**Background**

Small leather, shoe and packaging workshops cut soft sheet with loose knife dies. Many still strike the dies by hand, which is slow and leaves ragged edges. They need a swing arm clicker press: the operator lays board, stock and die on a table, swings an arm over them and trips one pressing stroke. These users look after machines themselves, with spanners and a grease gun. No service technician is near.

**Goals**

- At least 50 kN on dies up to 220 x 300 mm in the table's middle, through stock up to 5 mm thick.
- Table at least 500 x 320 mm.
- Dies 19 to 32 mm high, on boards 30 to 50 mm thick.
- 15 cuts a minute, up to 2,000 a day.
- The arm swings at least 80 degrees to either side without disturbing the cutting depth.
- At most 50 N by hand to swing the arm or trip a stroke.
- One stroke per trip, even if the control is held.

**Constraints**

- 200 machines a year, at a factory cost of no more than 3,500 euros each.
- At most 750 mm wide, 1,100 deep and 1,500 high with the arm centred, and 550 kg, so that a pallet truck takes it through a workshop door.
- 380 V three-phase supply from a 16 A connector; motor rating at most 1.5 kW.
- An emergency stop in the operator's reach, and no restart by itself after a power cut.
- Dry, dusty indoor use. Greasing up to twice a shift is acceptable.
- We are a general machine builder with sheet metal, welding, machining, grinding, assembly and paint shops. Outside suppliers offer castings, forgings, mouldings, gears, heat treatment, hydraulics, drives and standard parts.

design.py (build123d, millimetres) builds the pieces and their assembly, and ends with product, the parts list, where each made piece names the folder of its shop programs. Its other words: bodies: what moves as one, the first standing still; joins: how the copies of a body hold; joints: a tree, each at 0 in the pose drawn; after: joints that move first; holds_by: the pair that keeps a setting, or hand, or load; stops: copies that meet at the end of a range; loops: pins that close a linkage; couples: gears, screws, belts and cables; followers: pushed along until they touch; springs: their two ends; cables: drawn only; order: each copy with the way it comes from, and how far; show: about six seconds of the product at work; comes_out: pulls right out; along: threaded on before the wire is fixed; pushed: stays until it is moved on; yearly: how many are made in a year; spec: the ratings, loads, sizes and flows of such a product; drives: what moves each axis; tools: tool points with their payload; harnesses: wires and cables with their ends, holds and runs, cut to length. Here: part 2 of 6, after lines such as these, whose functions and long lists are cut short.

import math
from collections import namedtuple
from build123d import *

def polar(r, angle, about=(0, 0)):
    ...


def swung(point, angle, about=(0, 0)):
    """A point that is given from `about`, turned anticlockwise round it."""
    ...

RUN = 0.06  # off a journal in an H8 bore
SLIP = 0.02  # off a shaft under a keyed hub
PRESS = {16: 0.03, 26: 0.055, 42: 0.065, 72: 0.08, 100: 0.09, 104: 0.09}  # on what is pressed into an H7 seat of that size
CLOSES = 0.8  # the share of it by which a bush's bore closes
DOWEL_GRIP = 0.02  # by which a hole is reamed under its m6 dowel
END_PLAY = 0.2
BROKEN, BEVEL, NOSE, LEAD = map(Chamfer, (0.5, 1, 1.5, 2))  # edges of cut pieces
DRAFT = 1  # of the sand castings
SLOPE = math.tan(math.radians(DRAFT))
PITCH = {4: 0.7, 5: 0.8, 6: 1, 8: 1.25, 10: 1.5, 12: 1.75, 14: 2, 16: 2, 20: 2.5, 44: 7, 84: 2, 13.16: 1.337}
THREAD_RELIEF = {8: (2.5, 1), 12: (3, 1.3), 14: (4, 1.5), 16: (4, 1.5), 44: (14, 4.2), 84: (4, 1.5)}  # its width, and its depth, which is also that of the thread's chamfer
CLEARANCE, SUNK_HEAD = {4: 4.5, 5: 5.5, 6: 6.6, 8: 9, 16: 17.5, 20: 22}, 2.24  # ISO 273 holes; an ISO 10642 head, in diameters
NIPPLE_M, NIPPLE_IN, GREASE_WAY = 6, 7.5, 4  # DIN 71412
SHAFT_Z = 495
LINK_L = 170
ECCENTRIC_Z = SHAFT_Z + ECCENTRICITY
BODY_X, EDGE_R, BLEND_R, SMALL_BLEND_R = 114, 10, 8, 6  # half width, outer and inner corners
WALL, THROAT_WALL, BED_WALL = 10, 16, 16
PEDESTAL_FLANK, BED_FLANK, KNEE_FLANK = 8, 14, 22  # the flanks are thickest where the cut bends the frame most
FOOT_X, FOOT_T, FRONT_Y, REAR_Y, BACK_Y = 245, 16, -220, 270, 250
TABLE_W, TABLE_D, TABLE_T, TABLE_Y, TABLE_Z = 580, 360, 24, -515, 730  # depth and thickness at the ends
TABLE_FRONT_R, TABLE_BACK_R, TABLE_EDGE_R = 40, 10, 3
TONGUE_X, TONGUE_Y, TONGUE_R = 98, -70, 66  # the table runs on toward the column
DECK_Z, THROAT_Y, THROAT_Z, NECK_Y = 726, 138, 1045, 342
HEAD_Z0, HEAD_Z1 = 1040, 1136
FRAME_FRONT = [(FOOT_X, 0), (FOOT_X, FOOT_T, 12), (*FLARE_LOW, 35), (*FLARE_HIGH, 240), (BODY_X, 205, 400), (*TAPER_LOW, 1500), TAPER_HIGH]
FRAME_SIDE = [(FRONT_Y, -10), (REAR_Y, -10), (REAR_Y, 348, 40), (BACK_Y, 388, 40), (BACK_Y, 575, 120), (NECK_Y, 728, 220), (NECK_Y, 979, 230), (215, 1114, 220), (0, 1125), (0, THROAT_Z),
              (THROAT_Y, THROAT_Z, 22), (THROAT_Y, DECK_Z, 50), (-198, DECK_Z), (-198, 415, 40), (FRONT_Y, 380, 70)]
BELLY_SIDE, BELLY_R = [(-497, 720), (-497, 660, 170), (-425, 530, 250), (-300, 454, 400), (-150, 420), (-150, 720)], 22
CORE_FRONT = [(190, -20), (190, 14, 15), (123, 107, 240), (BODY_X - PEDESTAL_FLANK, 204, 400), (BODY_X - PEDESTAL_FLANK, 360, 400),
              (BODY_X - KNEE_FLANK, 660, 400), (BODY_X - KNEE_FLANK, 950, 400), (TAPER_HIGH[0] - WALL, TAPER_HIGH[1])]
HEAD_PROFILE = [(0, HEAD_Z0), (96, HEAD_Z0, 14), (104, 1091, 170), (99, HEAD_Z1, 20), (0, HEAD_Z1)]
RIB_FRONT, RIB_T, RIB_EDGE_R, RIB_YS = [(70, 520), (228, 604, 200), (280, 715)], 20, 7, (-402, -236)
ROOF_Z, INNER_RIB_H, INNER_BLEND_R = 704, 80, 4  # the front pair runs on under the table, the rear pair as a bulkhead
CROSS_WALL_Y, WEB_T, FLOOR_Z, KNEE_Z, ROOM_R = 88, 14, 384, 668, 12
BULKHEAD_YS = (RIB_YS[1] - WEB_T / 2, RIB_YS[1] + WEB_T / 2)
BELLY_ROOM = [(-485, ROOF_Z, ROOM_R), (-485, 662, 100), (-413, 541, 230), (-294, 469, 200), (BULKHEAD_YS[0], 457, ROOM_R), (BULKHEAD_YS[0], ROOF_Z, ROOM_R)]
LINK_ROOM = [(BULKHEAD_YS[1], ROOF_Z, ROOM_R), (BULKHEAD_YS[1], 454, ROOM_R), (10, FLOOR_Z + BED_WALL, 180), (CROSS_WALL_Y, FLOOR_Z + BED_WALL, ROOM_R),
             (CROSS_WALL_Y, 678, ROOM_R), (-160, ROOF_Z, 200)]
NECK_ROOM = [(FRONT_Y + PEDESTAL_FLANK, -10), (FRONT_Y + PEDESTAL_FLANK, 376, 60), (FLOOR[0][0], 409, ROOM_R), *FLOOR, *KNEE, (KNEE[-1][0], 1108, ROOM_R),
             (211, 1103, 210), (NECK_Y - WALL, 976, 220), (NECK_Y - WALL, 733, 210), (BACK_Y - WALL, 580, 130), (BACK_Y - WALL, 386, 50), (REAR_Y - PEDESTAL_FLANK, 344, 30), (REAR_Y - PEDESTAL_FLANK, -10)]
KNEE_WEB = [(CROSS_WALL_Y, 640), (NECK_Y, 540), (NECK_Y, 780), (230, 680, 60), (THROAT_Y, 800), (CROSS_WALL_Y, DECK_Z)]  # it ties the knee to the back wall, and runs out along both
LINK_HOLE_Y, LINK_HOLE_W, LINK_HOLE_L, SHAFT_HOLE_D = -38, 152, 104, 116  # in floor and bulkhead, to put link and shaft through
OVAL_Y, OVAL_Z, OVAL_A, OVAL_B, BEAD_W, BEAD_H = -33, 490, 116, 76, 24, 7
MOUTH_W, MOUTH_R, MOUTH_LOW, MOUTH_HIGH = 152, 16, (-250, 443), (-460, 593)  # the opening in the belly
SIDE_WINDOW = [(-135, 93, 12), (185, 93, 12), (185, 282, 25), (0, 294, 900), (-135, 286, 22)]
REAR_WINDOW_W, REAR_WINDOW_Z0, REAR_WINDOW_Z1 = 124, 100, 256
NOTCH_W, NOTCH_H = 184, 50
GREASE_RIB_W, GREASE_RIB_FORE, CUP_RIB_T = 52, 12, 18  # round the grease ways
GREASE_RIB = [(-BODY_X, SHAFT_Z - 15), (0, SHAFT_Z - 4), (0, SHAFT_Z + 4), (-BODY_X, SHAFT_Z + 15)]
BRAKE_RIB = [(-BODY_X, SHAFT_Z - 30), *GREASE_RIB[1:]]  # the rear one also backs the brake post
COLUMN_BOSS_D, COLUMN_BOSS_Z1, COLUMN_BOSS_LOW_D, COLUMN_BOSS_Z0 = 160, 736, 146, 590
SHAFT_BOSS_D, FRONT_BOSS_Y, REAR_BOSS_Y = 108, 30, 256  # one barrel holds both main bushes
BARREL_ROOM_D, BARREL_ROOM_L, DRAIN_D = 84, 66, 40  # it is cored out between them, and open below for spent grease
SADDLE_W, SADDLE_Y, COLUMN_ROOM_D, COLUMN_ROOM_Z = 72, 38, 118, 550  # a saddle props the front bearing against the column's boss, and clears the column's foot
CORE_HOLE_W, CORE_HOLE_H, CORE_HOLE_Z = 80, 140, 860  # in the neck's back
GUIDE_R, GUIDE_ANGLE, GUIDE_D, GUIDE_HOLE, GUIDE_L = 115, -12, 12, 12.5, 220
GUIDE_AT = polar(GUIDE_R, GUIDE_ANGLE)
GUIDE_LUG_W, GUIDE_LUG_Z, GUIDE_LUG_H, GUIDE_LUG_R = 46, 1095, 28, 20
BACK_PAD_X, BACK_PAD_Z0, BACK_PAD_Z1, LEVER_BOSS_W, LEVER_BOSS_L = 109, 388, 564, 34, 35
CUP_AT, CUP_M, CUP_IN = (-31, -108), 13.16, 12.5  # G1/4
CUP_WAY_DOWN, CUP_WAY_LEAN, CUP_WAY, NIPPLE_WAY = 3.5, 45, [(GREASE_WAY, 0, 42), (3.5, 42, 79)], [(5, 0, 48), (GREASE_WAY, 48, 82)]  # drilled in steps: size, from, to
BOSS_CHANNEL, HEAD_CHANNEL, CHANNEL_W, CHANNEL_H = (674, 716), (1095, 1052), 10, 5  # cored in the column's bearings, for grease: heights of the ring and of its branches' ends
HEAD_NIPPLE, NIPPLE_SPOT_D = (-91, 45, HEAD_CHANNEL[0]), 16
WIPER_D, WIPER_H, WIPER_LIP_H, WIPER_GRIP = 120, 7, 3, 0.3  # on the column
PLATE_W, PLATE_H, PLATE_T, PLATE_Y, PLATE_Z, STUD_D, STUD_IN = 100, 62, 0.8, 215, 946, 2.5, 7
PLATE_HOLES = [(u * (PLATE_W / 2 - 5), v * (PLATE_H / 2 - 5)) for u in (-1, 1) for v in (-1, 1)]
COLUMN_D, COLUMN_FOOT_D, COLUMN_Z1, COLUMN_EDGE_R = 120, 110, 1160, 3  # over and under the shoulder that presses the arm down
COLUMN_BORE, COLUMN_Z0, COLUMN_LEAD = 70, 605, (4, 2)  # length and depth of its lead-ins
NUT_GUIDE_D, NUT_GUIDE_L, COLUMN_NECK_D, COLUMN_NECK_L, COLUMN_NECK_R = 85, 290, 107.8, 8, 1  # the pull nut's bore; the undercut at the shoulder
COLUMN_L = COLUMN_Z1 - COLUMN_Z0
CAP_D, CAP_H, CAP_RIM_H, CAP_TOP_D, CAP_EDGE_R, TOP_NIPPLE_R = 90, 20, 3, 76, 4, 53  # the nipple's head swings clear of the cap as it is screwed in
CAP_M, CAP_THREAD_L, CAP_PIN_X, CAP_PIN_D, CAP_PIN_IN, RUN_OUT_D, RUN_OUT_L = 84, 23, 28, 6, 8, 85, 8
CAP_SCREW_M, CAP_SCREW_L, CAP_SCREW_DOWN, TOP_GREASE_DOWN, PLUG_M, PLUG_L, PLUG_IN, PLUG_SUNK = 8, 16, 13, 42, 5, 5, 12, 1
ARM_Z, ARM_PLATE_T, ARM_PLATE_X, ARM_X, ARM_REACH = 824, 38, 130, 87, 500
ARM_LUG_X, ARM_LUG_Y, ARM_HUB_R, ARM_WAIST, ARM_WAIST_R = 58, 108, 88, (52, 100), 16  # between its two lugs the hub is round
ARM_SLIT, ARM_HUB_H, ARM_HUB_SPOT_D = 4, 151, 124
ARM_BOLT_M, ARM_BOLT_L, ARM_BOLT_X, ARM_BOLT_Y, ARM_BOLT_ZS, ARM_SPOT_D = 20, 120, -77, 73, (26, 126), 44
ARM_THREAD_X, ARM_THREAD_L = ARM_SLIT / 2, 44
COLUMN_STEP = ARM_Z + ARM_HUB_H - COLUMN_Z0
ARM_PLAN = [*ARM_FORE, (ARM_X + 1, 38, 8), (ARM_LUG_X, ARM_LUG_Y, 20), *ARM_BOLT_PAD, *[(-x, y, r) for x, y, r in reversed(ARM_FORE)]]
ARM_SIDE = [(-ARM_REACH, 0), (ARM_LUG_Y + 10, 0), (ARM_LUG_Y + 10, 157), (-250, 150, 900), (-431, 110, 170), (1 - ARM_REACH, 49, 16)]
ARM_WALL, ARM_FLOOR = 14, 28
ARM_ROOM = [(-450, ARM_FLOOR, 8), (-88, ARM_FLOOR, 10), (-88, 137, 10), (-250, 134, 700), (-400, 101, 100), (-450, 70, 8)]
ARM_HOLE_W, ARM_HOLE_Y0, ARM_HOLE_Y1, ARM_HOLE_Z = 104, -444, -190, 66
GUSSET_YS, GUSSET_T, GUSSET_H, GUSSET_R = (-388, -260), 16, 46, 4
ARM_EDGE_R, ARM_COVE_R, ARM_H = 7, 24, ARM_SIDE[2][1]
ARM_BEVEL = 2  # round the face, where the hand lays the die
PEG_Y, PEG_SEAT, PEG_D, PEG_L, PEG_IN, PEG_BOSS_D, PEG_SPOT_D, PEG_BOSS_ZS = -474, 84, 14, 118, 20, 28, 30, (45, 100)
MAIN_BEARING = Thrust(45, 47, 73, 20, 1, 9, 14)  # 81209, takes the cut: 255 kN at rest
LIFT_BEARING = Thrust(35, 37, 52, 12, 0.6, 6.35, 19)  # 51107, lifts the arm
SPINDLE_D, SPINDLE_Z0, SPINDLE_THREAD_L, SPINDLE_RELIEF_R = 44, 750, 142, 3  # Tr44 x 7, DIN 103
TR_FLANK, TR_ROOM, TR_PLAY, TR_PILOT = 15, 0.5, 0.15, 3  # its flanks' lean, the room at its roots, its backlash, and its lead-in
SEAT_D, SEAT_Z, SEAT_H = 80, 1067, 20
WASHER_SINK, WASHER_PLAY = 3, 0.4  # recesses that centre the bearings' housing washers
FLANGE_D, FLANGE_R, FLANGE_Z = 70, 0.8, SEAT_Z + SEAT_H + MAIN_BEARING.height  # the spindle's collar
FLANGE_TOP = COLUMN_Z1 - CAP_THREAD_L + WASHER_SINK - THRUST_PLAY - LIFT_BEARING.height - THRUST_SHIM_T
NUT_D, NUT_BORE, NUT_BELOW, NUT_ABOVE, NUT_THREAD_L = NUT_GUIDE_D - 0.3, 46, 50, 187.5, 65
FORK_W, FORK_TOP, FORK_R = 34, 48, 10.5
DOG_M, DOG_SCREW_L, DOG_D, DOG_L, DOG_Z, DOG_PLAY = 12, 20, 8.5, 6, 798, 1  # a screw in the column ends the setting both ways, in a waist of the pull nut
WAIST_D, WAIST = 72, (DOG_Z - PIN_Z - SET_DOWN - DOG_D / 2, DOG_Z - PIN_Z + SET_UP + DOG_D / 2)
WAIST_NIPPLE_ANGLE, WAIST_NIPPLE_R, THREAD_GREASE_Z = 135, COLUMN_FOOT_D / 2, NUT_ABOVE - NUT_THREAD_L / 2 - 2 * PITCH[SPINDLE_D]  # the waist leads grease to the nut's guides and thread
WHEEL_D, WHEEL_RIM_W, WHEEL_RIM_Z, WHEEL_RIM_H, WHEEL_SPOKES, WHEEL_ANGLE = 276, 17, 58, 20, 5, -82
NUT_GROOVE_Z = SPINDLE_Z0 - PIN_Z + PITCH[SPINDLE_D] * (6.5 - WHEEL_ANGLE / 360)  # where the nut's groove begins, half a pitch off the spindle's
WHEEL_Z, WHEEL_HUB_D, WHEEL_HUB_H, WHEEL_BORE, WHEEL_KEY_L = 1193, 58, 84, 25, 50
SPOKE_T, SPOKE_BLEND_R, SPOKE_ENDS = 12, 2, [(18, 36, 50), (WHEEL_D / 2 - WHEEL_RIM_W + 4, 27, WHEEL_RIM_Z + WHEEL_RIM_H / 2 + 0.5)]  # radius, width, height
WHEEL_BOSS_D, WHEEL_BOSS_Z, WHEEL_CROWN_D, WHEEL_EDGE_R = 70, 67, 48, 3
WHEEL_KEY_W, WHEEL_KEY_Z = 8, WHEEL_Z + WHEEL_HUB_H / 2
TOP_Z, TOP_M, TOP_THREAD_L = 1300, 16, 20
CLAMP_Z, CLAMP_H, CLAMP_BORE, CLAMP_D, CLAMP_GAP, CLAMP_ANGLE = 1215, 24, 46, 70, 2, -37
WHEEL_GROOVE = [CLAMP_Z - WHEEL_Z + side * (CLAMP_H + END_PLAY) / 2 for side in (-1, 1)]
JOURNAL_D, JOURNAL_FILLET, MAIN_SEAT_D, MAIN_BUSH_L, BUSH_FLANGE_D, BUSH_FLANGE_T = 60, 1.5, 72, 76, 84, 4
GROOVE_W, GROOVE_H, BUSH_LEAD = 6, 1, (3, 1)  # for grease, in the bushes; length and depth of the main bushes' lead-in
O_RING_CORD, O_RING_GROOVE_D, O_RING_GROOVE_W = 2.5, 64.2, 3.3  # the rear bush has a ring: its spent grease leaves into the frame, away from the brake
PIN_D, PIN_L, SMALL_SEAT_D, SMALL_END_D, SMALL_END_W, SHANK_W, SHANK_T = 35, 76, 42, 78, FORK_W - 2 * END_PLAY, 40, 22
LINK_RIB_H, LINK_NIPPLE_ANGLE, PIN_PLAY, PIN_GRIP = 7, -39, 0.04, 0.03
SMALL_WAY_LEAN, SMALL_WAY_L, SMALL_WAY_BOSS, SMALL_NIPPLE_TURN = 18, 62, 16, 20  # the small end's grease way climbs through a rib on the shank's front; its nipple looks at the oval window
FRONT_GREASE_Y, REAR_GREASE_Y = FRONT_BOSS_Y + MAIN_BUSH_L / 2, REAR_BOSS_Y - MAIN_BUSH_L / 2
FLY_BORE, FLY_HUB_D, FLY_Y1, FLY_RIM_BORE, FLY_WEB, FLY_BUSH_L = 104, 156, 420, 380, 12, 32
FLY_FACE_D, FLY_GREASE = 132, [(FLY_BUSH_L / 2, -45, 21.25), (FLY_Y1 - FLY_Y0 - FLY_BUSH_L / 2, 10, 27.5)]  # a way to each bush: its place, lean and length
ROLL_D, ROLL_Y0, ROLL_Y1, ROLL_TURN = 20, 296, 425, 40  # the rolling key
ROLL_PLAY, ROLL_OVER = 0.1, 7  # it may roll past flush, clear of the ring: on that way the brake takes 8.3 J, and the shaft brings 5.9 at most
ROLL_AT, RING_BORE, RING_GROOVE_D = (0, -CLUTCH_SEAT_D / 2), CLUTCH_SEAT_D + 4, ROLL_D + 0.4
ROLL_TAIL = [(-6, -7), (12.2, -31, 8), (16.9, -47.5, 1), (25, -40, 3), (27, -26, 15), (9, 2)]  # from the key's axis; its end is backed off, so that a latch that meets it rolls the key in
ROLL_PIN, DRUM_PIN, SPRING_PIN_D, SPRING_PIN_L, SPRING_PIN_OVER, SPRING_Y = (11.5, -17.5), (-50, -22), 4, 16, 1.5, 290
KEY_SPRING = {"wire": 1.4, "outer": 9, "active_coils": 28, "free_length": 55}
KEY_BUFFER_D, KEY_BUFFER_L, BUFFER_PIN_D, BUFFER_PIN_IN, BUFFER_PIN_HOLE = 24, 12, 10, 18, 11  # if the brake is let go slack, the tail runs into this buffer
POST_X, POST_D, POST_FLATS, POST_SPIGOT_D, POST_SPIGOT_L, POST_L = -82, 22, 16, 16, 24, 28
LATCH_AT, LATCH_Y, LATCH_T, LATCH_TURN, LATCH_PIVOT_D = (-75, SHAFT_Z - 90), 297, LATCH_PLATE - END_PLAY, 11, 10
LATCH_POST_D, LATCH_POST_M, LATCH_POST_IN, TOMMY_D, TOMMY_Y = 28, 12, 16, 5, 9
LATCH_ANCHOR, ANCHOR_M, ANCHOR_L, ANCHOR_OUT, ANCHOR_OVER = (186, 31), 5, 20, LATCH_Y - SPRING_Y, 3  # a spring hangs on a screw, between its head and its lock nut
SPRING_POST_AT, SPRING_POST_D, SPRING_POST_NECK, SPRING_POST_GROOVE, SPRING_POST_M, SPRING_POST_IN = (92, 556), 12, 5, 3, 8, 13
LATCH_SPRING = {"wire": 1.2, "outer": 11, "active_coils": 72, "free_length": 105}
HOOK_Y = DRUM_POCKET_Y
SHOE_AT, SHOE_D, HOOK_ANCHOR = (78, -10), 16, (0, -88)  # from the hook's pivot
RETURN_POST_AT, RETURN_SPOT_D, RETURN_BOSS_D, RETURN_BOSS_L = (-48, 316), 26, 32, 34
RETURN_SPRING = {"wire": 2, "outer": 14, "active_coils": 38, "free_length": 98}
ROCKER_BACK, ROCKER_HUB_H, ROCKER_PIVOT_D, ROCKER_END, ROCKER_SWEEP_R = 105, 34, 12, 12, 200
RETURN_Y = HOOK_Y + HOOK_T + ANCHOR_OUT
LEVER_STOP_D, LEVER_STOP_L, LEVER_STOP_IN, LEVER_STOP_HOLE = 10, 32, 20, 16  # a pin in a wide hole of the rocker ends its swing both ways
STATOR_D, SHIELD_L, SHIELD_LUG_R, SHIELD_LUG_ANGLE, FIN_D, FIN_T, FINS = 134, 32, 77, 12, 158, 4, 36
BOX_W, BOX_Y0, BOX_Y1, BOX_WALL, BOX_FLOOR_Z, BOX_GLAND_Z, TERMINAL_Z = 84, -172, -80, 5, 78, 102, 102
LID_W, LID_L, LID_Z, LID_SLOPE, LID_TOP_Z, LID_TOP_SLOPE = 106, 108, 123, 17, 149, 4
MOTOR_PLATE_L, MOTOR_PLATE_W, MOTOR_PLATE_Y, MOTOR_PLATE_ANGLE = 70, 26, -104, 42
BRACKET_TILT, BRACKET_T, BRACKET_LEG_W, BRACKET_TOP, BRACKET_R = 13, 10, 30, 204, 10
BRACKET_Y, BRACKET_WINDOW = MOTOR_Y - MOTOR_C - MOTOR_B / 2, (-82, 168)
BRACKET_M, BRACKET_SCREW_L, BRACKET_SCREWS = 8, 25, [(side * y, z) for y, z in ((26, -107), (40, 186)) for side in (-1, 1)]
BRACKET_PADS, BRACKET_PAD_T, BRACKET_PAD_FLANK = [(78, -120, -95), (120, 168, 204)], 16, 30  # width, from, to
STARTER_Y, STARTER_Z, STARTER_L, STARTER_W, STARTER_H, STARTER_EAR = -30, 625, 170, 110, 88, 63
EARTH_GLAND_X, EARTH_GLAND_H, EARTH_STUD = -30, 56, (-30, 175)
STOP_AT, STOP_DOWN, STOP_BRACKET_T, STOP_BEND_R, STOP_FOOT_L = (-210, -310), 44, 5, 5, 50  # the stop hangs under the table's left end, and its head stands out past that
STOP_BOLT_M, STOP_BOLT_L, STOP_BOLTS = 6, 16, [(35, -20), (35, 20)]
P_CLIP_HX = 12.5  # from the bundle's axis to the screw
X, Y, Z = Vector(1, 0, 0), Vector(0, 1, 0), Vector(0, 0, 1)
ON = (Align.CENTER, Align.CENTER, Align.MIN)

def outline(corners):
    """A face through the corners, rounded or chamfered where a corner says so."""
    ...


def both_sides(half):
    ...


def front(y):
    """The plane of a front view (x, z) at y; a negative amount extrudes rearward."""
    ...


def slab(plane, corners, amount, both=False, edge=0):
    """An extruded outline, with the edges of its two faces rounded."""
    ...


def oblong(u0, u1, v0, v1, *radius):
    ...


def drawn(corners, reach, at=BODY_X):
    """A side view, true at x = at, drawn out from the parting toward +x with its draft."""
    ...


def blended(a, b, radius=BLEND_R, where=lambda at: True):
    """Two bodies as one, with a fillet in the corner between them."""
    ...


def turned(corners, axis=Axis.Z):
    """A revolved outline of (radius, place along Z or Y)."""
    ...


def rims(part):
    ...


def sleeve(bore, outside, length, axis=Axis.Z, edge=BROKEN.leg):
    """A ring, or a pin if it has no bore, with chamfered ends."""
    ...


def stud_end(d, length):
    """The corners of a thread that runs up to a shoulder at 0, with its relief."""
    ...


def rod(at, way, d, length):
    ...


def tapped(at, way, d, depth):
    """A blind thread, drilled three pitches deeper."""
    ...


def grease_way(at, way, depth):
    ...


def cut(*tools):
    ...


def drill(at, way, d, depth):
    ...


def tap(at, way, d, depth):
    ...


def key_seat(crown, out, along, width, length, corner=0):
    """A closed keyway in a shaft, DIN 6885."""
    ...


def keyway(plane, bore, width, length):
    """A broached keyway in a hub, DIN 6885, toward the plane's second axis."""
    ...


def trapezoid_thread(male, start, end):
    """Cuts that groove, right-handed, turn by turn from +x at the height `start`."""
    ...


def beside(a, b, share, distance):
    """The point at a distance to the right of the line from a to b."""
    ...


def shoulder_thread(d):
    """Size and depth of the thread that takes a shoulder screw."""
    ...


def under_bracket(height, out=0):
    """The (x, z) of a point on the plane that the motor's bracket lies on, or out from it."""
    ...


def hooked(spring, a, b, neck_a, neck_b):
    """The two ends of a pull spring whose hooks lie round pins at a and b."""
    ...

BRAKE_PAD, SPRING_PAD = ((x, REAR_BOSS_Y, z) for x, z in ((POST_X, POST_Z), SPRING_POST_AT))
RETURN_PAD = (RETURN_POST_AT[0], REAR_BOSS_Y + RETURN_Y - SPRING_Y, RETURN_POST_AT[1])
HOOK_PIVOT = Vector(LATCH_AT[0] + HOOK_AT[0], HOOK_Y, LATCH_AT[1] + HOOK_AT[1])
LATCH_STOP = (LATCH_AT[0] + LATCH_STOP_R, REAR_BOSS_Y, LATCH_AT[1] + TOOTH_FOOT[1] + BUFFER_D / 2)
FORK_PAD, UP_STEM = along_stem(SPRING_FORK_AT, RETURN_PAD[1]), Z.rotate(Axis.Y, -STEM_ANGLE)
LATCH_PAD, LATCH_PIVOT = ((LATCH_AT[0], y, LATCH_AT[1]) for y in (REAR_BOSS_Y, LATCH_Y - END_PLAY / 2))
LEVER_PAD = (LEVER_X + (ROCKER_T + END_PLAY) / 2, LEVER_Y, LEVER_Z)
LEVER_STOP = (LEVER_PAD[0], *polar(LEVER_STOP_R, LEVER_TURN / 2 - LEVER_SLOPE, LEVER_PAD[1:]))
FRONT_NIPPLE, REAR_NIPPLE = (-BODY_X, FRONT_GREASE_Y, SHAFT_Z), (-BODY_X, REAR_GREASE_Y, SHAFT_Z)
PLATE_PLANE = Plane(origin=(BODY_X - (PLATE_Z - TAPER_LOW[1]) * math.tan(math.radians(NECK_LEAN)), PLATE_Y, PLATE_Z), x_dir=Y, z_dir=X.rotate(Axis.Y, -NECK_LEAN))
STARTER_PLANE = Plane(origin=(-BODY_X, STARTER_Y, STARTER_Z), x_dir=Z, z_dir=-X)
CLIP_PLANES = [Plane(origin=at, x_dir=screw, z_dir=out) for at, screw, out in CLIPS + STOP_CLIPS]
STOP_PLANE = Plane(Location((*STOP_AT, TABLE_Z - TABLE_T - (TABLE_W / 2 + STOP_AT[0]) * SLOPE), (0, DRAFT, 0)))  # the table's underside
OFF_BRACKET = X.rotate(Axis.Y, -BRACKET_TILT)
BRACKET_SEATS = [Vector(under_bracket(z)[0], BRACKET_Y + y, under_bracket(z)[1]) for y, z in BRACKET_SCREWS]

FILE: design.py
JIG_THREADS = [*[(at, -OFF_BRACKET, BRACKET_M, BRACKET_SCREW_L - BRACKET_T + 7) for at in BRACKET_SEATS],
               *[(clip.from_local_coords((P_CLIP_HX, 0)), -clip.z_dir, 5, WALL + 3) for clip in CLIP_PLANES],
               *[(STOP_PLANE.from_local_coords(at), STOP_PLANE.z_dir, STOP_BOLT_M, STOP_BOLT_L - STOP_BRACKET_T + 3) for at in STOP_BOLTS]]
FRAME_THREADS = [((*CUP_AT, TABLE_Z), -Z, CUP_M, CUP_IN), *[(at, X, NIPPLE_M, NIPPLE_IN) for at in (FRONT_NIPPLE, REAR_NIPPLE, HEAD_NIPPLE)],
                 *[(pad, -Y, SPRING_POST_M, SPRING_POST_IN + 6) for pad in (SPRING_PAD, RETURN_PAD)],
                 *[(pad, -Y, LATCH_POST_M, LATCH_POST_IN + 5) for pad in (LATCH_PAD, LATCH_STOP)], (LEVER_PAD, X, *shoulder_thread(ROCKER_PIVOT_D)),
                 *[(STARTER_PLANE.from_local_coords(at), X, 5, WALL + 2) for at in ((0, -STARTER_EAR), (0, STARTER_EAR), EARTH_STUD)]]  # place, way in, size, depth
TOWARD_COLUMN = (-Z).rotate(Axis((0, 0, 0), Z.cross(Vector(CUP_AT))), CUP_WAY_LEAN)
FRAME_GREASE = [((*CUP_AT, TABLE_Z - CUP_WAY_DOWN), TOWARD_COLUMN, CUP_WAY), (FRONT_NIPPLE, X, NIPPLE_WAY), (REAR_NIPPLE, X, NIPPLE_WAY),
                (HEAD_NIPPLE, X, NIPPLE_WAY[:1])]  # to the lower column bearing, the main bushes and the head
FRAME_GREASE_WAYS = [(into * start + at, into, d, end - start) for at, into, steps in FRAME_GREASE for d, start, end in steps]
KEY_STOP = [swung(at, -ROLL_TURN, ROLL_AT) for at in (beside(*ROLL_TAIL[:2], 0.72, 0), *ROLL_TAIL[1:3])]  # the back of the engaged key's tail
KEY_BUFFER = swung(beside(*ROLL_TAIL[4:], 0.3, KEY_BUFFER_D / 2), ROLL_OVER, ROLL_AT)
DRUM_DOWEL = (KEY_BUFFER, BUFFER_PIN_D - DOWEL_GRIP, BUFFER_PIN_IN)  # place, hole, depth
FLY_NIPPLES = [(Vector(*polar(length, 180 - lean, (-FLY_BORE / 2, y))), Vector(*polar(1, -lean)), length) for y, lean, length in FLY_GREASE]  # place, way in, length
UP_SMALL_WAY, TOWARD_WAIST = Z.rotate(Axis.X, -SMALL_WAY_LEAN), -X.rotate(Axis.Z, WAIST_NIPPLE_ANGLE)
SMALL_NIPPLE, WAIST_NIPPLE = Z * (LINK_L - SMALL_SEAT_D / 2) - UP_SMALL_WAY * SMALL_WAY_L, Z * (DOG_Z - COLUMN_Z0) - TOWARD_WAIST * WAIST_NIPPLE_R  # on the link, on the column
SMALL_WAYS = [(SMALL_NIPPLE + UP_SMALL_WAY * start, UP_SMALL_WAY, d, min(end, SMALL_WAY_L + d) - start) for d, start, end in NIPPLE_WAY]
LID_PLANE = Plane(origin=(0, (BOX_Y0 + BOX_Y1) / 2, LID_Z), x_dir=X.rotate(Axis.Y, LID_SLOPE), z_dir=Z.rotate(Axis.Y, LID_SLOPE))
MOTOR_PLATE_PLANE = Plane(origin=(0, MOTOR_PLATE_Y, 0), x_dir=Y, z_dir=X.rotate(Axis.Y, -MOTOR_PLATE_ANGLE)).offset(FIN_D / 2)
KEY_HOOK, DRUM_HOOK = Vector(ROLL_PIN[0], SPRING_Y, SHAFT_Z + ROLL_AT[1] + ROLL_PIN[1]), Vector(DRUM_PIN[0], SPRING_Y, SHAFT_Z + DRUM_PIN[1])
POST_HOOK, LATCH_HOOK = Vector(SPRING_POST_AT[0], SPRING_Y, SPRING_POST_AT[1]), Vector(LATCH_AT[0] + LATCH_ANCHOR[0], SPRING_Y, LATCH_AT[1] + LATCH_ANCHOR[1])
RETURN_HOOK, TRIP_HOOK = Vector(RETURN_POST_AT[0], RETURN_Y, RETURN_POST_AT[1]), HOOK_PIVOT + (HOOK_ANCHOR[0], RETURN_Y - HOOK_Y, HOOK_ANCHOR[1])
KEY_SPRING_ENDS = hooked(KEY_SPRING, DRUM_HOOK, KEY_HOOK, SPRING_PIN_D, SPRING_PIN_D)
LATCH_SPRING_ENDS = hooked(LATCH_SPRING, POST_HOOK, LATCH_HOOK, SPRING_POST_NECK, ANCHOR_M)
RETURN_SPRING_ENDS = hooked(RETURN_SPRING, RETURN_HOOK, TRIP_HOOK, SPRING_POST_NECK, ANCHOR_M)
KEY_SPRING["fitted_length"] = round(math.dist(*KEY_SPRING_ENDS), 1)
LATCH_SPRING["fitted_length"] = round(math.dist(*LATCH_SPRING_ENDS), 1)
RETURN_SPRING["fitted_length"] = round(math.dist(*RETURN_SPRING_ENDS), 1)


# ---------------------------------------------------------------- frame

def frame_skin():
    """The right half of pedestal, body and neck: the side view cut to the front view, with rounded edges."""
    with BuildPart() as skin:
        add(drawn(FRAME_SIDE, FOOT_X + 10))
        add(slab(Plane.XZ, both_sides(FRAME_FRONT), NECK_Y + 10, both=True), mode=Mode.INTERSECT)
        fillet([e for e in flank_edges(skin.part) if e.center().Z > 1], EDGE_R)
    return skin.part


def flank_edges(part):
    """The edges at which the faces that run across the machine meet its flanks."""
    crosses = lambda shape: min(v.X for v in shape.vertices()) < 0.1 < max(v.X for v in shape.vertices())
    return [e for f in part.faces() if crosses(f) for e in f.edges() if not crosses(e) and abs(e.center().X) > 1]


def frame_belly():
    with BuildPart() as belly:
        add(drawn(BELLY_SIDE, BODY_X))
        fillet([e for e in flank_edges(belly.part) if e.center().Y < BELLY_SIDE[-1][0] - 1 and e.center().Z < BELLY_SIDE[-1][1] - 1], BELLY_R)
    return belly.part


def frame_rib(y):
    """A rib under the right wing of the table."""
    root_x = BODY_X - BELLY_R - BLEND_R
    half = [(x, RIB_T / 2 - (x - BODY_X) * SLOPE) for x in (root_x, TABLE_W / 2)]
    with BuildPart() as rib:
        add(slab(Plane.XY.offset(TABLE_Z), [(x, y + side * v) for side in (-1, 1) for x, v in half[::-side]], -TABLE_Z / 2))
        add(slab(front(y), both_sides(RIB_FRONT), RIB_T, both=True), mode=Mode.INTERSECT)
        fillet([e for e in rib.edges() if e.center().X > root_x + 1 and e.center().Z < RIB_FRONT[-1][1] - 1 and abs(e.tangent_at(0.5).Y) < 0.5], RIB_EDGE_R)
    return rib.part


def frame_table():
    """The right half; edges and underside have draft"""
    end, back = TABLE_W / 2, TABLE_Y + TABLE_D
    plan = [(0, TABLE_Y - end * SLOPE), (end, TABLE_Y, TABLE_FRONT_R), (end, back, TABLE_BACK_R),
            (TONGUE_X, back + (end - TONGUE_X) * SLOPE, TONGUE_R), (TONGUE_X, TONGUE_Y, TABLE_BACK_R), (0, TONGUE_Y + TONGUE_X * SLOPE)]
    with BuildPart() as table:
        add(slab(Plane.XY.offset(TABLE_Z), plan, -2 * TABLE_T))
        split(bisect_by=Plane(origin=(TABLE_W / 2, 0, TABLE_Z - TABLE_T), z_dir=(-SLOPE, 0, 1)))
        fillet([e for e in table.edges() if e.center().X > 1 and abs(e.tangent_at(0.5).Z) < 0.5], TABLE_EDGE_R)
    return table.part


def lever_boss():
    with BuildPart() as boss:
        with BuildSketch(Plane.YZ.offset(LEVER_PAD[0])):
            SlotCenterPoint(beside(LEVER_PAD[1:], LEVER_STOP[1:], 0.5, 0), LEVER_STOP[1:], LEVER_BOSS_W)
        extrude(amount=LEVER_BOSS_L)
    return boss.part


def spring_boss():
    """Behind the return spring's post and the spring fork"""
    with BuildPart() as boss:
        with BuildSketch(front(FORK_PAD.Y)):
            SlotCenterPoint(beside(RETURN_POST_AT, (FORK_PAD.X, FORK_PAD.Z), 0.5, 0), RETURN_POST_AT, RETURN_BOSS_D)
        extrude(amount=RETURN_BOSS_L)
    return boss.part


def grease_channels():
    """A ring round each of the column's bearings, with a branch along it on both sides; the column covers them at every height"""
    channels, half = [], CHANNEL_W / 2
    for d, (ring, end) in ((COLUMN_FOOT_D, BOSS_CHANNEL), (COLUMN_D, HEAD_CHANNEL)):
        r = d / 2 + CHANNEL_H
        channels += [turned([(0, ring - half), (r, ring - half, INNER_BLEND_R), (r, ring + half, INNER_BLEND_R), (0, ring + half)]).rotate(Axis.Z, 90),
                     slab(Plane.XY.offset(ring), oblong(1 - r, r - 1, -half, half, INNER_BLEND_R - 1), end - ring)]
    return channels


def bed_bosses():
    """What stands in the room round the link"""
    toward_cup, cup_r = Plane.XZ.rotated((0, 0, math.degrees(math.atan2(CUP_AT[1], CUP_AT[0])))), math.hypot(*CUP_AT)
    return [rod((0, 0, COLUMN_BOSS_Z0), Z, COLUMN_BOSS_LOW_D, DECK_Z - COLUMN_BOSS_Z0),
            shaft_barrel(),
            slab(Plane.YZ, oblong(SADDLE_Y, CROSS_WALL_Y + 1, SHAFT_Z, DECK_Z), SADDLE_W / 2, both=True),
            grease_rib(GREASE_RIB, FRONT_GREASE_Y),
            slab(toward_cup, [(COLUMN_D / 2, DECK_Z), (cup_r + CUP_RIB_T, DECK_Z), (COLUMN_D / 2, COLUMN_BOSS_Z0 + 10)], CUP_RIB_T / 2, both=True)]  # for the grease cup's way


def shaft_barrel():
    return rod((0, REAR_BOSS_Y, SHAFT_Z), -Y, SHAFT_BOSS_D, REAR_BOSS_Y - FRONT_BOSS_Y - 3)


def grease_rib(corners, y):
    """Round a main bush's grease way"""
    return slab(front(y - GREASE_RIB_FORE), corners, -GREASE_RIB_W)


def cored(side, flanks, bosses):
    """A room between the flanks, with its corners rounded, less the bosses and webs that stand in it."""
    with BuildPart() as room:
        add(slab(Plane.YZ, side, FOOT_X, both=True))
        add(slab(Plane.XZ, both_sides(flanks), -TABLE_Y, both=True), mode=Mode.INTERSECT)
        fillet([e for e in flank_edges(room.part) if e.center().Z > 0], EDGE_R)
        for body in bosses:
            cut(body)
            fillet(room.edges(Select.NEW), INNER_BLEND_R)
    return room.part


def bed_rooms():
    """Before and behind the bulkhead"""
    rib = slab(front(RIB_YS[0]), oblong(-BODY_X, BODY_X, ROOF_Z - INNER_RIB_H, DECK_Z), WEB_T / 2, both=True)
    return [cored(side, [(BODY_X - flank, FLOOR_Z), (BODY_X - flank, TABLE_Z)], bosses) for side, flank, bosses in ((BELLY_ROOM, WALL, [rib]), (LINK_ROOM, BED_FLANK, bed_bosses()))]


def neck_room():
    """It runs up from the open foot, behind the cross wall, to the head"""
    return cored(NECK_ROOM, CORE_FRONT, [shaft_barrel(), slab(Plane.YZ, KNEE_WEB, WEB_T / 2, both=True), grease_rib(BRAKE_RIB, REAR_GREASE_Y), spring_boss(), lever_boss()])


def frame_room():
    """All that the core leaves hollow"""
    middle, half = (FRONT_BOSS_Y + REAR_BOSS_Y) / 2, BARREL_ROOM_L / 2
    with BuildPart() as room:
        add([*bed_rooms(), neck_room()])
        with BuildSketch(Plane.XY.offset(FLOOR_Z)), Locations((0, LINK_HOLE_Y)):
            Ellipse(LINK_HOLE_W / 2, LINK_HOLE_L / 2)
        extrude(amount=3 * BED_WALL, both=True)
        add([rod((0, RIB_YS[1] - WEB_T - ROOM_R, ECCENTRIC_Z), Y, SHAFT_HOLE_D, 2 * (WEB_T + ROOM_R)),
             rod((0, 0, COLUMN_ROOM_Z), Z, COLUMN_ROOM_D, COLUMN_BOSS_Z0 - COLUMN_ROOM_Z),
             Pos(0, middle, SHAFT_Z) * turned([(0, -half), (BARREL_ROOM_D / 2, -half, INNER_BLEND_R), (BARREL_ROOM_D / 2, half, INNER_BLEND_R), (0, half)], Axis.Y),
             rod((0, middle, SHAFT_Z), -Z, DRAIN_D, SHAFT_BOSS_D)])
        drill((0, FRONT_BOSS_Y, SHAFT_Z), Y, BUSH_FLANGE_D, MAIN_BUSH_L)  # the faced seat of the front bush
    return room.part


def oval_loft(sections):
    """A smooth body through ovals, each at its x and so much wider than the window."""
    with BuildPart() as body:
        for x, wider in sections:
            with BuildSketch(Plane.YZ.offset(x)), Locations((OVAL_Y, OVAL_Z)):
                Ellipse(OVAL_A + wider, OVAL_B + wider)
        loft()
    return body.part


def window_bead():
    return oval_loft([(BODY_X - 0.5, BEAD_W + BLEND_R), (BODY_X + 2, BEAD_W), (BODY_X + BEAD_H - 1.5, BEAD_W - 6), (BODY_X + BEAD_H, BEAD_W - 12)])


def bracket_pad(width, low, high):
    """A sloping seat, as cast, for a cross bar of the motor's bracket."""
    x, z = under_bracket(0)
    with BuildPart() as pad:
        with BuildSketch(Plane(origin=(x, BRACKET_Y, z), x_dir=Y, z_dir=OFF_BRACKET)):
            add(outline(oblong(-width / 2, width / 2, low, high, SMALL_BLEND_R)))
        extrude(amount=-BRACKET_PAD_T, taper=-BRACKET_PAD_FLANK)
    return pad.part


def window_opening():
    return oval_loft([(BODY_X - BED_FLANK - 4, 0), (BODY_X - WALL / 2, -1), (BODY_X + 2, 0.5), (BODY_X + BEAD_H - 1, 4.5), (BODY_X + BEAD_H + 0.5, 10)])


def back_pad(stock=0):
    """The right half of the faced pad on the back, for shaft, brake and latch"""
    pad = drawn(oblong(REAR_BOSS_Y - WALL - 4, REAR_BOSS_Y + (stock or 3), BACK_PAD_Z0, BACK_PAD_Z1), BACK_PAD_X)
    return pad if stock else split(pad, front(REAR_BOSS_Y), mode=Mode.PRIVATE)


def guide_lug():
    tip, near, far = GUIDE_AT[0] + GUIDE_LUG_W / 2, GUIDE_AT[1] - GUIDE_LUG_W / 2, GUIDE_AT[1] + GUIDE_LUG_W / 2
    plan = [(COLUMN_D / 2, near - 3), (tip, near + 1, GUIDE_LUG_R), (tip, far - 1, GUIDE_LUG_R), (COLUMN_D / 2, far + 3)]
    return slab(Plane.XY.offset(GUIDE_LUG_Z), plan, GUIDE_LUG_H, edge=RIB_EDGE_R)


def frame_outside():
    """The frame's outer form, solid."""
    boss = COLUMN_BOSS_D / 2
    bed = blended(frame_belly(), frame_table(), where=lambda at: at.X > 1 and at.Y < FRONT_Y and at.Z < TABLE_Z - TABLE_T)
    half = blended(frame_skin(), bed, SMALL_BLEND_R, where=lambda at: 1 < at.X < BODY_X - 0.1 and at.Z < SHAFT_Z)
    for y in RIB_YS:
        half = blended(half, frame_rib(y), SMALL_BLEND_R)
    with BuildPart() as body:
        add([half, back_pad()])
        mirror(about=Plane.YZ)
    headed = blended(body.part, turned(HEAD_PROFILE).rotate(Axis.Z, -90))
    with BuildPart() as form:
        add(blended(headed, guide_lug(), SMALL_BLEND_R))
        add([turned([(0, DECK_Z - 1), (boss + 14, DECK_Z - 1), (boss + 1, TABLE_Z + 0.5, BLEND_R), (boss - 3, COLUMN_BOSS_Z1, 4), (0, COLUMN_BOSS_Z1)]),
             *[bracket_pad(*pad) for pad in BRACKET_PADS], window_bead(), lever_boss()])
    return form.part


def mouth():
    """It is cut square to its chord, so that both lips stay thick."""
    chord = Vector(0, *MOUTH_HIGH) - (0, *MOUTH_LOW)
    plane = Plane(origin=(0, *MOUTH_LOW), x_dir=X, z_dir=X.cross(chord)).offset(-3 * WALL)
    return slab(plane, oblong(-MOUTH_W / 2, MOUTH_W / 2, 0, chord.length, MOUTH_R), chord.length / 3).split(front(BULKHEAD_YS[0]))


def frame_openings():
    core_hole = both_sides([(CORE_HOLE_W / 2, CORE_HOLE_Z + side * CORE_HOLE_H / 2, CORE_HOLE_W / 2 - 2) for side in (-1, 1)])
    return [window_opening(),
            mouth(),
            slab(Plane.YZ, SIDE_WINDOW, FOOT_X, both=True),
            slab(front(REAR_Y + 5), both_sides([(REAR_WINDOW_W / 2, REAR_WINDOW_Z0, 22), (REAR_WINDOW_W / 2, REAR_WINDOW_Z1, 14)]), 2 * WALL),
            slab(Plane.XZ, both_sides([(NOTCH_W / 2, -10), (NOTCH_W / 2, NOTCH_H, 6)]), REAR_Y + 5, both=True),
            slab(front(NECK_Y + 5), core_hole, 3 * WALL)]


def frame_casting():
    with BuildPart() as casting:
        add(frame_outside())
        cut(frame_room())
        cut(*frame_openings())
        cut(*grease_channels())
    return casting.part


def make_frame():
    with BuildPart() as frame:
        add(frame_casting())
        cut(rod((0, 0, HEAD_Z1), -Z, COLUMN_D, HEAD_Z1 - HEAD_Z0),  # both column bearings in line, H8
            rod((0, 0, COLUMN_BOSS_Z0), Z, COLUMN_FOOT_D, COLUMN_BOSS_Z1 - WIPER_H - COLUMN_BOSS_Z0),
            rod((0, REAR_BOSS_Y, SHAFT_Z), -Y, MAIN_SEAT_D, REAR_BOSS_Y - FRONT_BOSS_Y),  # both bush seats in line, H7
            rod((0, 0, COLUMN_BOSS_Z1), -Z, WIPER_D, WIPER_H),  # H8
            rod((*GUIDE_AT, HEAD_Z1), -Z, GUIDE_HOLE, HEAD_Z1 - GUIDE_LUG_Z),
            *[rod(pad, -Y, POST_SPIGOT_D, POST_SPIGOT_L + 3) for pad in (BRAKE_PAD, FORK_PAD)],
            *[rod(pad, Y, RETURN_SPOT_D, WALL) for pad in (RETURN_PAD, FORK_PAD)], rod(HEAD_NIPPLE, -X, NIPPLE_SPOT_D, WALL),  # spot faces
            rod(LEVER_STOP, X, LEVER_STOP_D - DOWEL_GRIP, LEVER_STOP_IN),
            *[rod(PLATE_PLANE.from_local_coords(at), -PLATE_PLANE.z_dir, STUD_D, STUD_IN) for at in PLATE_HOLES],
            *[tapped(*hole) for hole in FRAME_THREADS + JIG_THREADS])
        for step in FRAME_GREASE_WAYS:
            drill(*step)
    return frame.part


def make_rating_plate():
    with BuildPart() as plate:
        with BuildSketch():
            RectangleRounded(PLATE_W, PLATE_H, 3)
            with Locations(*PLATE_HOLES):
                Circle(STUD_D / 2 + 0.15, mode=Mode.SUBTRACT)
        extrude(amount=PLATE_T)
    return plate.part


def grease_groove(bore, y, width=GROOVE_W):
    """A groove round the bore of a bush along Y, fed by a hole toward -x."""
    drill((0, y - width / 2, 0), Y, bore + 2 * GROOVE_H, width)
    drill((0, y, 0), -X, GREASE_WAY, bore)


def unpressed(bore, seat):
    """Bore and outside of a bush as it is turned; in its seat the bore closes to H8."""
    return round(bore + CLOSES * PRESS[seat], 2), seat + PRESS[seat]

def greased_bush(bore, outside, length, groove=GROOVE_W, edge=BEVEL):
    with BuildPart() as bush:
        add(sleeve(*unpressed(bore, outside), length, Axis.Y, edge.leg))
        grease_groove(bore, length / 2, groove)
    return bush.part


def make_main_bush():
    bore, seat = (d / 2 for d in unpressed(JOURNAL_D, MAIN_SEAT_D))
    flange, face = BUSH_FLANGE_D / 2, -BUSH_FLANGE_T
    with BuildPart() as bush:
        add(turned([(bore, face, LEAD), (flange, face, BROKEN), (flange, 0), (seat, 0),
                    (seat, MAIN_BUSH_L - BUSH_LEAD[0]), (seat - BUSH_LEAD[1], MAIN_BUSH_L), (bore, MAIN_BUSH_L, BEVEL)], Axis.Y))
        grease_groove(JOURNAL_D, MAIN_BUSH_L / 2)
        drill((0, 0, 0), Y, O_RING_GROOVE_D, O_RING_GROOVE_W)  # for an O-ring 60 x 2.5
    return bush.part


# ---------------------------------------------------------------- column, arm and height setting

def arm_outside():
    """The arm's outer form, solid: the side view cut to the front view, then to the plan."""
    wide = ARM_PLATE_X + EDGE_R
    half = [(wide, 0), (wide, ARM_PLATE_T), (ARM_X + 1, ARM_PLATE_T, ARM_COVE_R), (ARM_X + 1 - ARM_H * SLOPE, ARM_PLATE_T + ARM_H)]
    with BuildPart() as arm:
        add(slab(Plane.YZ, ARM_SIDE, wide - EDGE_R / 2, both=True))
        add(slab(Plane.XZ, both_sides(half), ARM_REACH + EDGE_R, both=True), mode=Mode.INTERSECT)
        fillet([e for e in flank_edges(arm.part) if e.center().Z > ARM_PLATE_T - 1 and e.center().Y < ARM_LUG_Y], ARM_EDGE_R)
        for y in GUSSET_YS:
            add(arm_gussets(y))
            fillet(arm.edges(Select.NEW), GUSSET_R)
        add(peg_boss())
        fillet(arm.edges(Select.NEW), SMALL_BLEND_R)
        add(arm_plan(), mode=Mode.INTERSECT)
    return arm.part


def arm_plan():
    """The plan, drawn upward from the bevel round the arm's face."""
    with BuildPart() as plan:
        extrude(outline(ARM_PLAN), amount=ARM_H + 1, taper=DRAFT)
        chamfer(plan.faces().sort_by(Axis.Z)[0].edges(), ARM_BEVEL)
    return plan.part


def peg_boss():
    low, high = PEG_BOSS_ZS
    with BuildPart() as boss, Locations((0, PEG_Y, low)):
        Cone(PEG_BOSS_D / 2, PEG_BOSS_D / 2 - 2, high - low, rotation=(0, 0, 90), align=ON)
    return boss.part


def arm_gussets(y):
    with BuildPart() as pair:
        add(slab(front(y), both_sides([(ARM_PLATE_X - 2, ARM_PLATE_T - 4), (ARM_X - 6, ARM_PLATE_T + GUSSET_H)]), -GUSSET_T))
        draft(pair.faces().filter_by(Plane.XZ), Plane.XY.offset(ARM_PLATE_T), 2 * DRAFT)
        fillet([e for e in pair.edges() if abs(e.tangent_at(0.5).Z) > 0.5], GUSSET_R)
    return pair.part


def arm_window():
    return both_sides([(ARM_HOLE_W / 2, ARM_HOLE_Y0, 22), (ARM_HOLE_W / 2, ARM_HOLE_Y1, 22)])


def arm_room():
    with BuildPart() as room:
        add(slab(Plane.YZ, ARM_ROOM, ARM_X - ARM_WALL, both=True, edge=6))
        add(slab(Plane.XY.offset(ARM_HOLE_Z), arm_window(), ARM_H - ARM_HOLE_Z))
    return room.part


def arm_waist():
    """The hollow behind the hub, between its lugs."""
    with BuildPart() as waist:
        with BuildSketch(Plane.XZ):
            add(outline([(ARM_PLATE_X, ARM_WAIST[0]), (ARM_PLATE_X, ARM_WAIST[1]), *[(ARM_HUB_R, z, ARM_WAIST_R) for z in reversed(ARM_WAIST)]]))
        revolve(revolution_arc=180)
    return waist.part


def make_swing_arm():
    with BuildPart() as arm:
        add(arm_outside())
        cut(arm_room(), arm_waist())
        drill((0, PEG_Y, PEG_SEAT), Z, PEG_SPOT_D, ARM_H)  # spot face
        tap((0, PEG_Y, PEG_SEAT), -Z, PEG_D, PEG_IN + 4)
        drill((0, 0, 0), Z, COLUMN_FOOT_D, ARM_H)  # H7
        drill((0, 0, ARM_HUB_H), Z, ARM_HUB_SPOT_D, ARM_H)  # the seat of the column's shoulder
        cut(slab(Plane.XY, both_sides([(ARM_SLIT / 2, 0), (ARM_SLIT / 2, ARM_LUG_Y + 1)]), ARM_H))
        for z in ARM_BOLT_ZS:
            drill((ARM_BOLT_X, ARM_BOLT_Y, z), -X, ARM_SPOT_D, ARM_X)  # spot face
            drill((ARM_THREAD_X, ARM_BOLT_Y, z), -X, CLEARANCE[ARM_BOLT_M], ARM_X)
            tap((ARM_THREAD_X, ARM_BOLT_Y, z), X, ARM_BOLT_M, ARM_THREAD_L)
    return arm.part


def make_swing_peg():
    with BuildPart() as peg:
        Cylinder(PEG_D / 2, PEG_L, align=ON)  # M14 below
        chamfer(rims(peg), THREAD_RELIEF[PEG_D][1])
    return peg.part


def make_column():
    top, r, foot, bore, guide, (lead, lean) = COLUMN_L, (COLUMN_D - RUN) / 2, (COLUMN_FOOT_D - RUN) / 2, COLUMN_BORE / 2, NUT_GUIDE_D / 2, COLUMN_LEAD
    neck = COLUMN_NECK_D / 2
    with BuildPart() as column:
        add(turned([(guide + lean, 0), (foot - lean, 0), (foot, lead),
                    (foot, COLUMN_STEP - COLUMN_NECK_L), (neck, COLUMN_STEP - COLUMN_NECK_L / 2), (neck, COLUMN_STEP, COLUMN_NECK_R), (r, COLUMN_STEP, BROKEN),
                    (r, top, COLUMN_EDGE_R), (CAP_M / 2, top, BROKEN), (CAP_M / 2, top - CAP_THREAD_L),  # M84 x 2
                    (bore, top - CAP_THREAD_L), (bore, NUT_GUIDE_L), (guide, NUT_GUIDE_L), (guide, lead)]))
        drill((0, 0, top - CAP_THREAD_L), -Z, RUN_OUT_D, RUN_OUT_L)
        drill((0, 0, top), -Z, SEAT_D, COLUMN_Z1 - SEAT_Z)  # its shoulder takes the cut
        cut(grease_way((TOP_NIPPLE_R, 0, top), -Z, TOP_GREASE_DOWN + GREASE_WAY / 2 + 1))
        drill((r, 0, top - TOP_GREASE_DOWN), -X, PLUG_M - PITCH[PLUG_M], r - bore)  # to the thrust bearings; its outer end is plugged
        drill((r, 0, top - TOP_GREASE_DOWN), -X, PLUG_M, PLUG_IN)
        cut(grease_way(WAIST_NIPPLE, TOWARD_WAIST, foot - bore))
        drill((0, r, DOG_Z - COLUMN_Z0), -Y, DOG_M, r - bore)  # M12, on the side that the cut compresses
        drill((0, r, top - CAP_SCREW_DOWN), -Y, CAP_SCREW_M, r - bore)  # M8, the cap's set screw
    return column.part


def make_column_cap():
    bore, recess, low = LIFT_BEARING.bore / 2, (LIFT_BEARING.outside + WASHER_PLAY) / 2, -CAP_THREAD_L
    with BuildPart() as cap:
        add(turned([(bore, low + WASHER_SINK, BEVEL), (recess, low + WASHER_SINK), (recess, low),  # takes the 51107
                    *stud_end(CAP_M, CAP_THREAD_L)[1:],  # M84 x 2
                    (CAP_D / 2, 0), (CAP_D / 2, CAP_RIM_H), (CAP_TOP_D / 2, CAP_H, CAP_EDGE_R), (bore, CAP_H, BROKEN)]))
        with Locations((0, 0, CAP_H)), PolarLocations(CAP_PIN_X, 2):
            Hole(CAP_PIN_D / 2, CAP_PIN_IN)  # for a pin spanner
    return cap.part


def make_bearing_seat():
    with BuildPart() as seat:
        add(sleeve(MAIN_BEARING.clear, SEAT_D - END_PLAY, SEAT_H + WASHER_SINK, edge=BEVEL.leg))
        drill((0, 0, SEAT_H), Z, MAIN_BEARING.outside + WASHER_PLAY, WASHER_SINK)  # takes the 81209
    return seat.part


def spindle_blank():
    """Both ends of its thread are chamfered at 45 degrees to under the root, so that the tooth runs out blunt."""
    shank, main, lift, wheel = SPINDLE_D / 2, (MAIN_BEARING.bore - SLIP) / 2, (LIFT_BEARING.bore - RUN) / 2, (WHEEL_BORE - SLIP) / 2
    (width, depth), thread_end, hub_top = THREAD_RELIEF[SPINDLE_D], SPINDLE_Z0 + SPINDLE_THREAD_L, TOP_Z - TOP_THREAD_L - THREAD_RELIEF[TOP_M][0]
    steps = [(0, SPINDLE_Z0), (shank - depth, SPINDLE_Z0, BEVEL), (shank - depth, SPINDLE_Z0 + TR_PILOT), (shank, SPINDLE_Z0 + TR_PILOT + depth), (shank, thread_end - depth),  # Tr44 x 7
             (shank - depth, thread_end, SPINDLE_RELIEF_R), (shank - depth, thread_end + width, SPINDLE_RELIEF_R), (shank, thread_end + width),
             (shank, SEAT_Z + SEAT_H), (main, SEAT_Z + SEAT_H + LEAD.leg), (main, FLANGE_Z, FLANGE_R),  # 81209
             (FLANGE_D / 2, FLANGE_Z, BEVEL), (FLANGE_D / 2, FLANGE_TOP, BEVEL),
             (lift, FLANGE_TOP), (lift, WHEEL_Z, BEVEL),  # 51107
             (wheel, WHEEL_Z), (wheel, hub_top, BEVEL),
             *[(r, hub_top - z, *edge) for r, z, *edge in reversed(stud_end(TOP_M, TOP_Z - hub_top))]]  # M16
    return turned([(r, z - SPINDLE_Z0, *edge) for r, z, *edge in steps])


def make_spindle():
    with BuildPart() as spindle:
        add(spindle_blank())
        trapezoid_thread(True, 0, SPINDLE_THREAD_L + PITCH[SPINDLE_D] / 2)
        key_seat((WHEEL_BORE / 2, 0, WHEEL_KEY_Z - SPINDLE_Z0), X, Z, WHEEL_KEY_W, WHEEL_KEY_L)
    return spindle.part


def pull_nut_blank():
    """Both ends of its thread are countersunk at 45 degrees to beyond the root."""
    r, waist, bore, thread, thread_end = NUT_D / 2, WAIST_D / 2, NUT_BORE / 2, (SPINDLE_D - PITCH[SPINDLE_D]) / 2, NUT_ABOVE - NUT_THREAD_L
    return turned([(bore, -NUT_BELOW), (r, -NUT_BELOW, LEAD), (r, WAIST[0]), (waist, WAIST[0]), (waist, WAIST[1]), (r, WAIST[1]),
                   (r, NUT_ABOVE, LEAD), (bore, NUT_ABOVE), (thread, NUT_ABOVE - (bore - thread)), (thread, thread_end + bore - thread), (bore, thread_end)])


def make_pull_nut():
    with BuildPart() as nut:
        add(pull_nut_blank())
        trapezoid_thread(False, NUT_GROOVE_Z, NUT_ABOVE)
        cut(slab(Plane.YZ, both_sides([(FORK_W / 2, -NUT_BELOW), (FORK_W / 2, FORK_TOP, FORK_R)]), NUT_D, both=True))
        drill((0, -NUT_D, 0), Y, PIN_D - PIN_PLAY - PIN_GRIP, 2 * NUT_D)  # bored; the pin is pressed in, and the column shuts it in
        drill((0, 0, THREAD_GREASE_Z), Y, GREASE_WAY, NUT_D / 2)
    return nut.part


def handwheel_spider():
    """The cast part: boss, dished spokes and rim."""
    boss, rim, inner, top = WHEEL_BOSS_D / 2, WHEEL_D / 2, WHEEL_D / 2 - WHEEL_RIM_W, WHEEL_RIM_Z + WHEEL_RIM_H
    with BuildPart() as spoke:
        for r, width, z in SPOKE_ENDS:
            with BuildSketch(Plane.YZ.offset(r)), Locations((0, z)):
                SlotOverall(width, SPOKE_T)
        loft()
    with BuildPart() as spider:
        with Locations(Rot(0, 0, 180 / WHEEL_SPOKES)):
            add(turned([(0, WHEEL_GROOVE[1]), (boss - 0.5, WHEEL_GROOVE[1], WHEEL_EDGE_R), (boss + 0.5, WHEEL_BOSS_Z, BLEND_R), (WHEEL_CROWN_D / 2, WHEEL_HUB_H, WHEEL_EDGE_R), (0, WHEEL_HUB_H)]))
            add(turned([(inner + 0.6, WHEEL_RIM_Z, 1), (rim, WHEEL_RIM_Z, WHEEL_EDGE_R), (rim, top, WHEEL_EDGE_R), (inner, top, 1)]))
        with PolarLocations(0, WHEEL_SPOKES):
            add(spoke.part)
        fillet(spider.edges(Select.NEW), SPOKE_BLEND_R)
    return spider.part


def make_handwheel():
    hub, neck, (low, high) = WHEEL_HUB_D / 2, (CLAMP_BORE - RUN) / 2, WHEEL_GROOVE
    with BuildPart() as wheel:
        add(handwheel_spider())
        add(turned([(0, 0), (hub, 0, BEVEL), (hub, low), (neck, low), (neck, high), (0, high)]))
        Hole(WHEEL_BORE / 2)  # H7
        chamfer(rims(wheel).group_by(Axis.Z)[0].sort_by(SortBy.RADIUS)[0], BEVEL.leg)
        keyway(Plane.YX, WHEEL_BORE, WHEEL_KEY_W, -WHEEL_HUB_H)
    return wheel.part
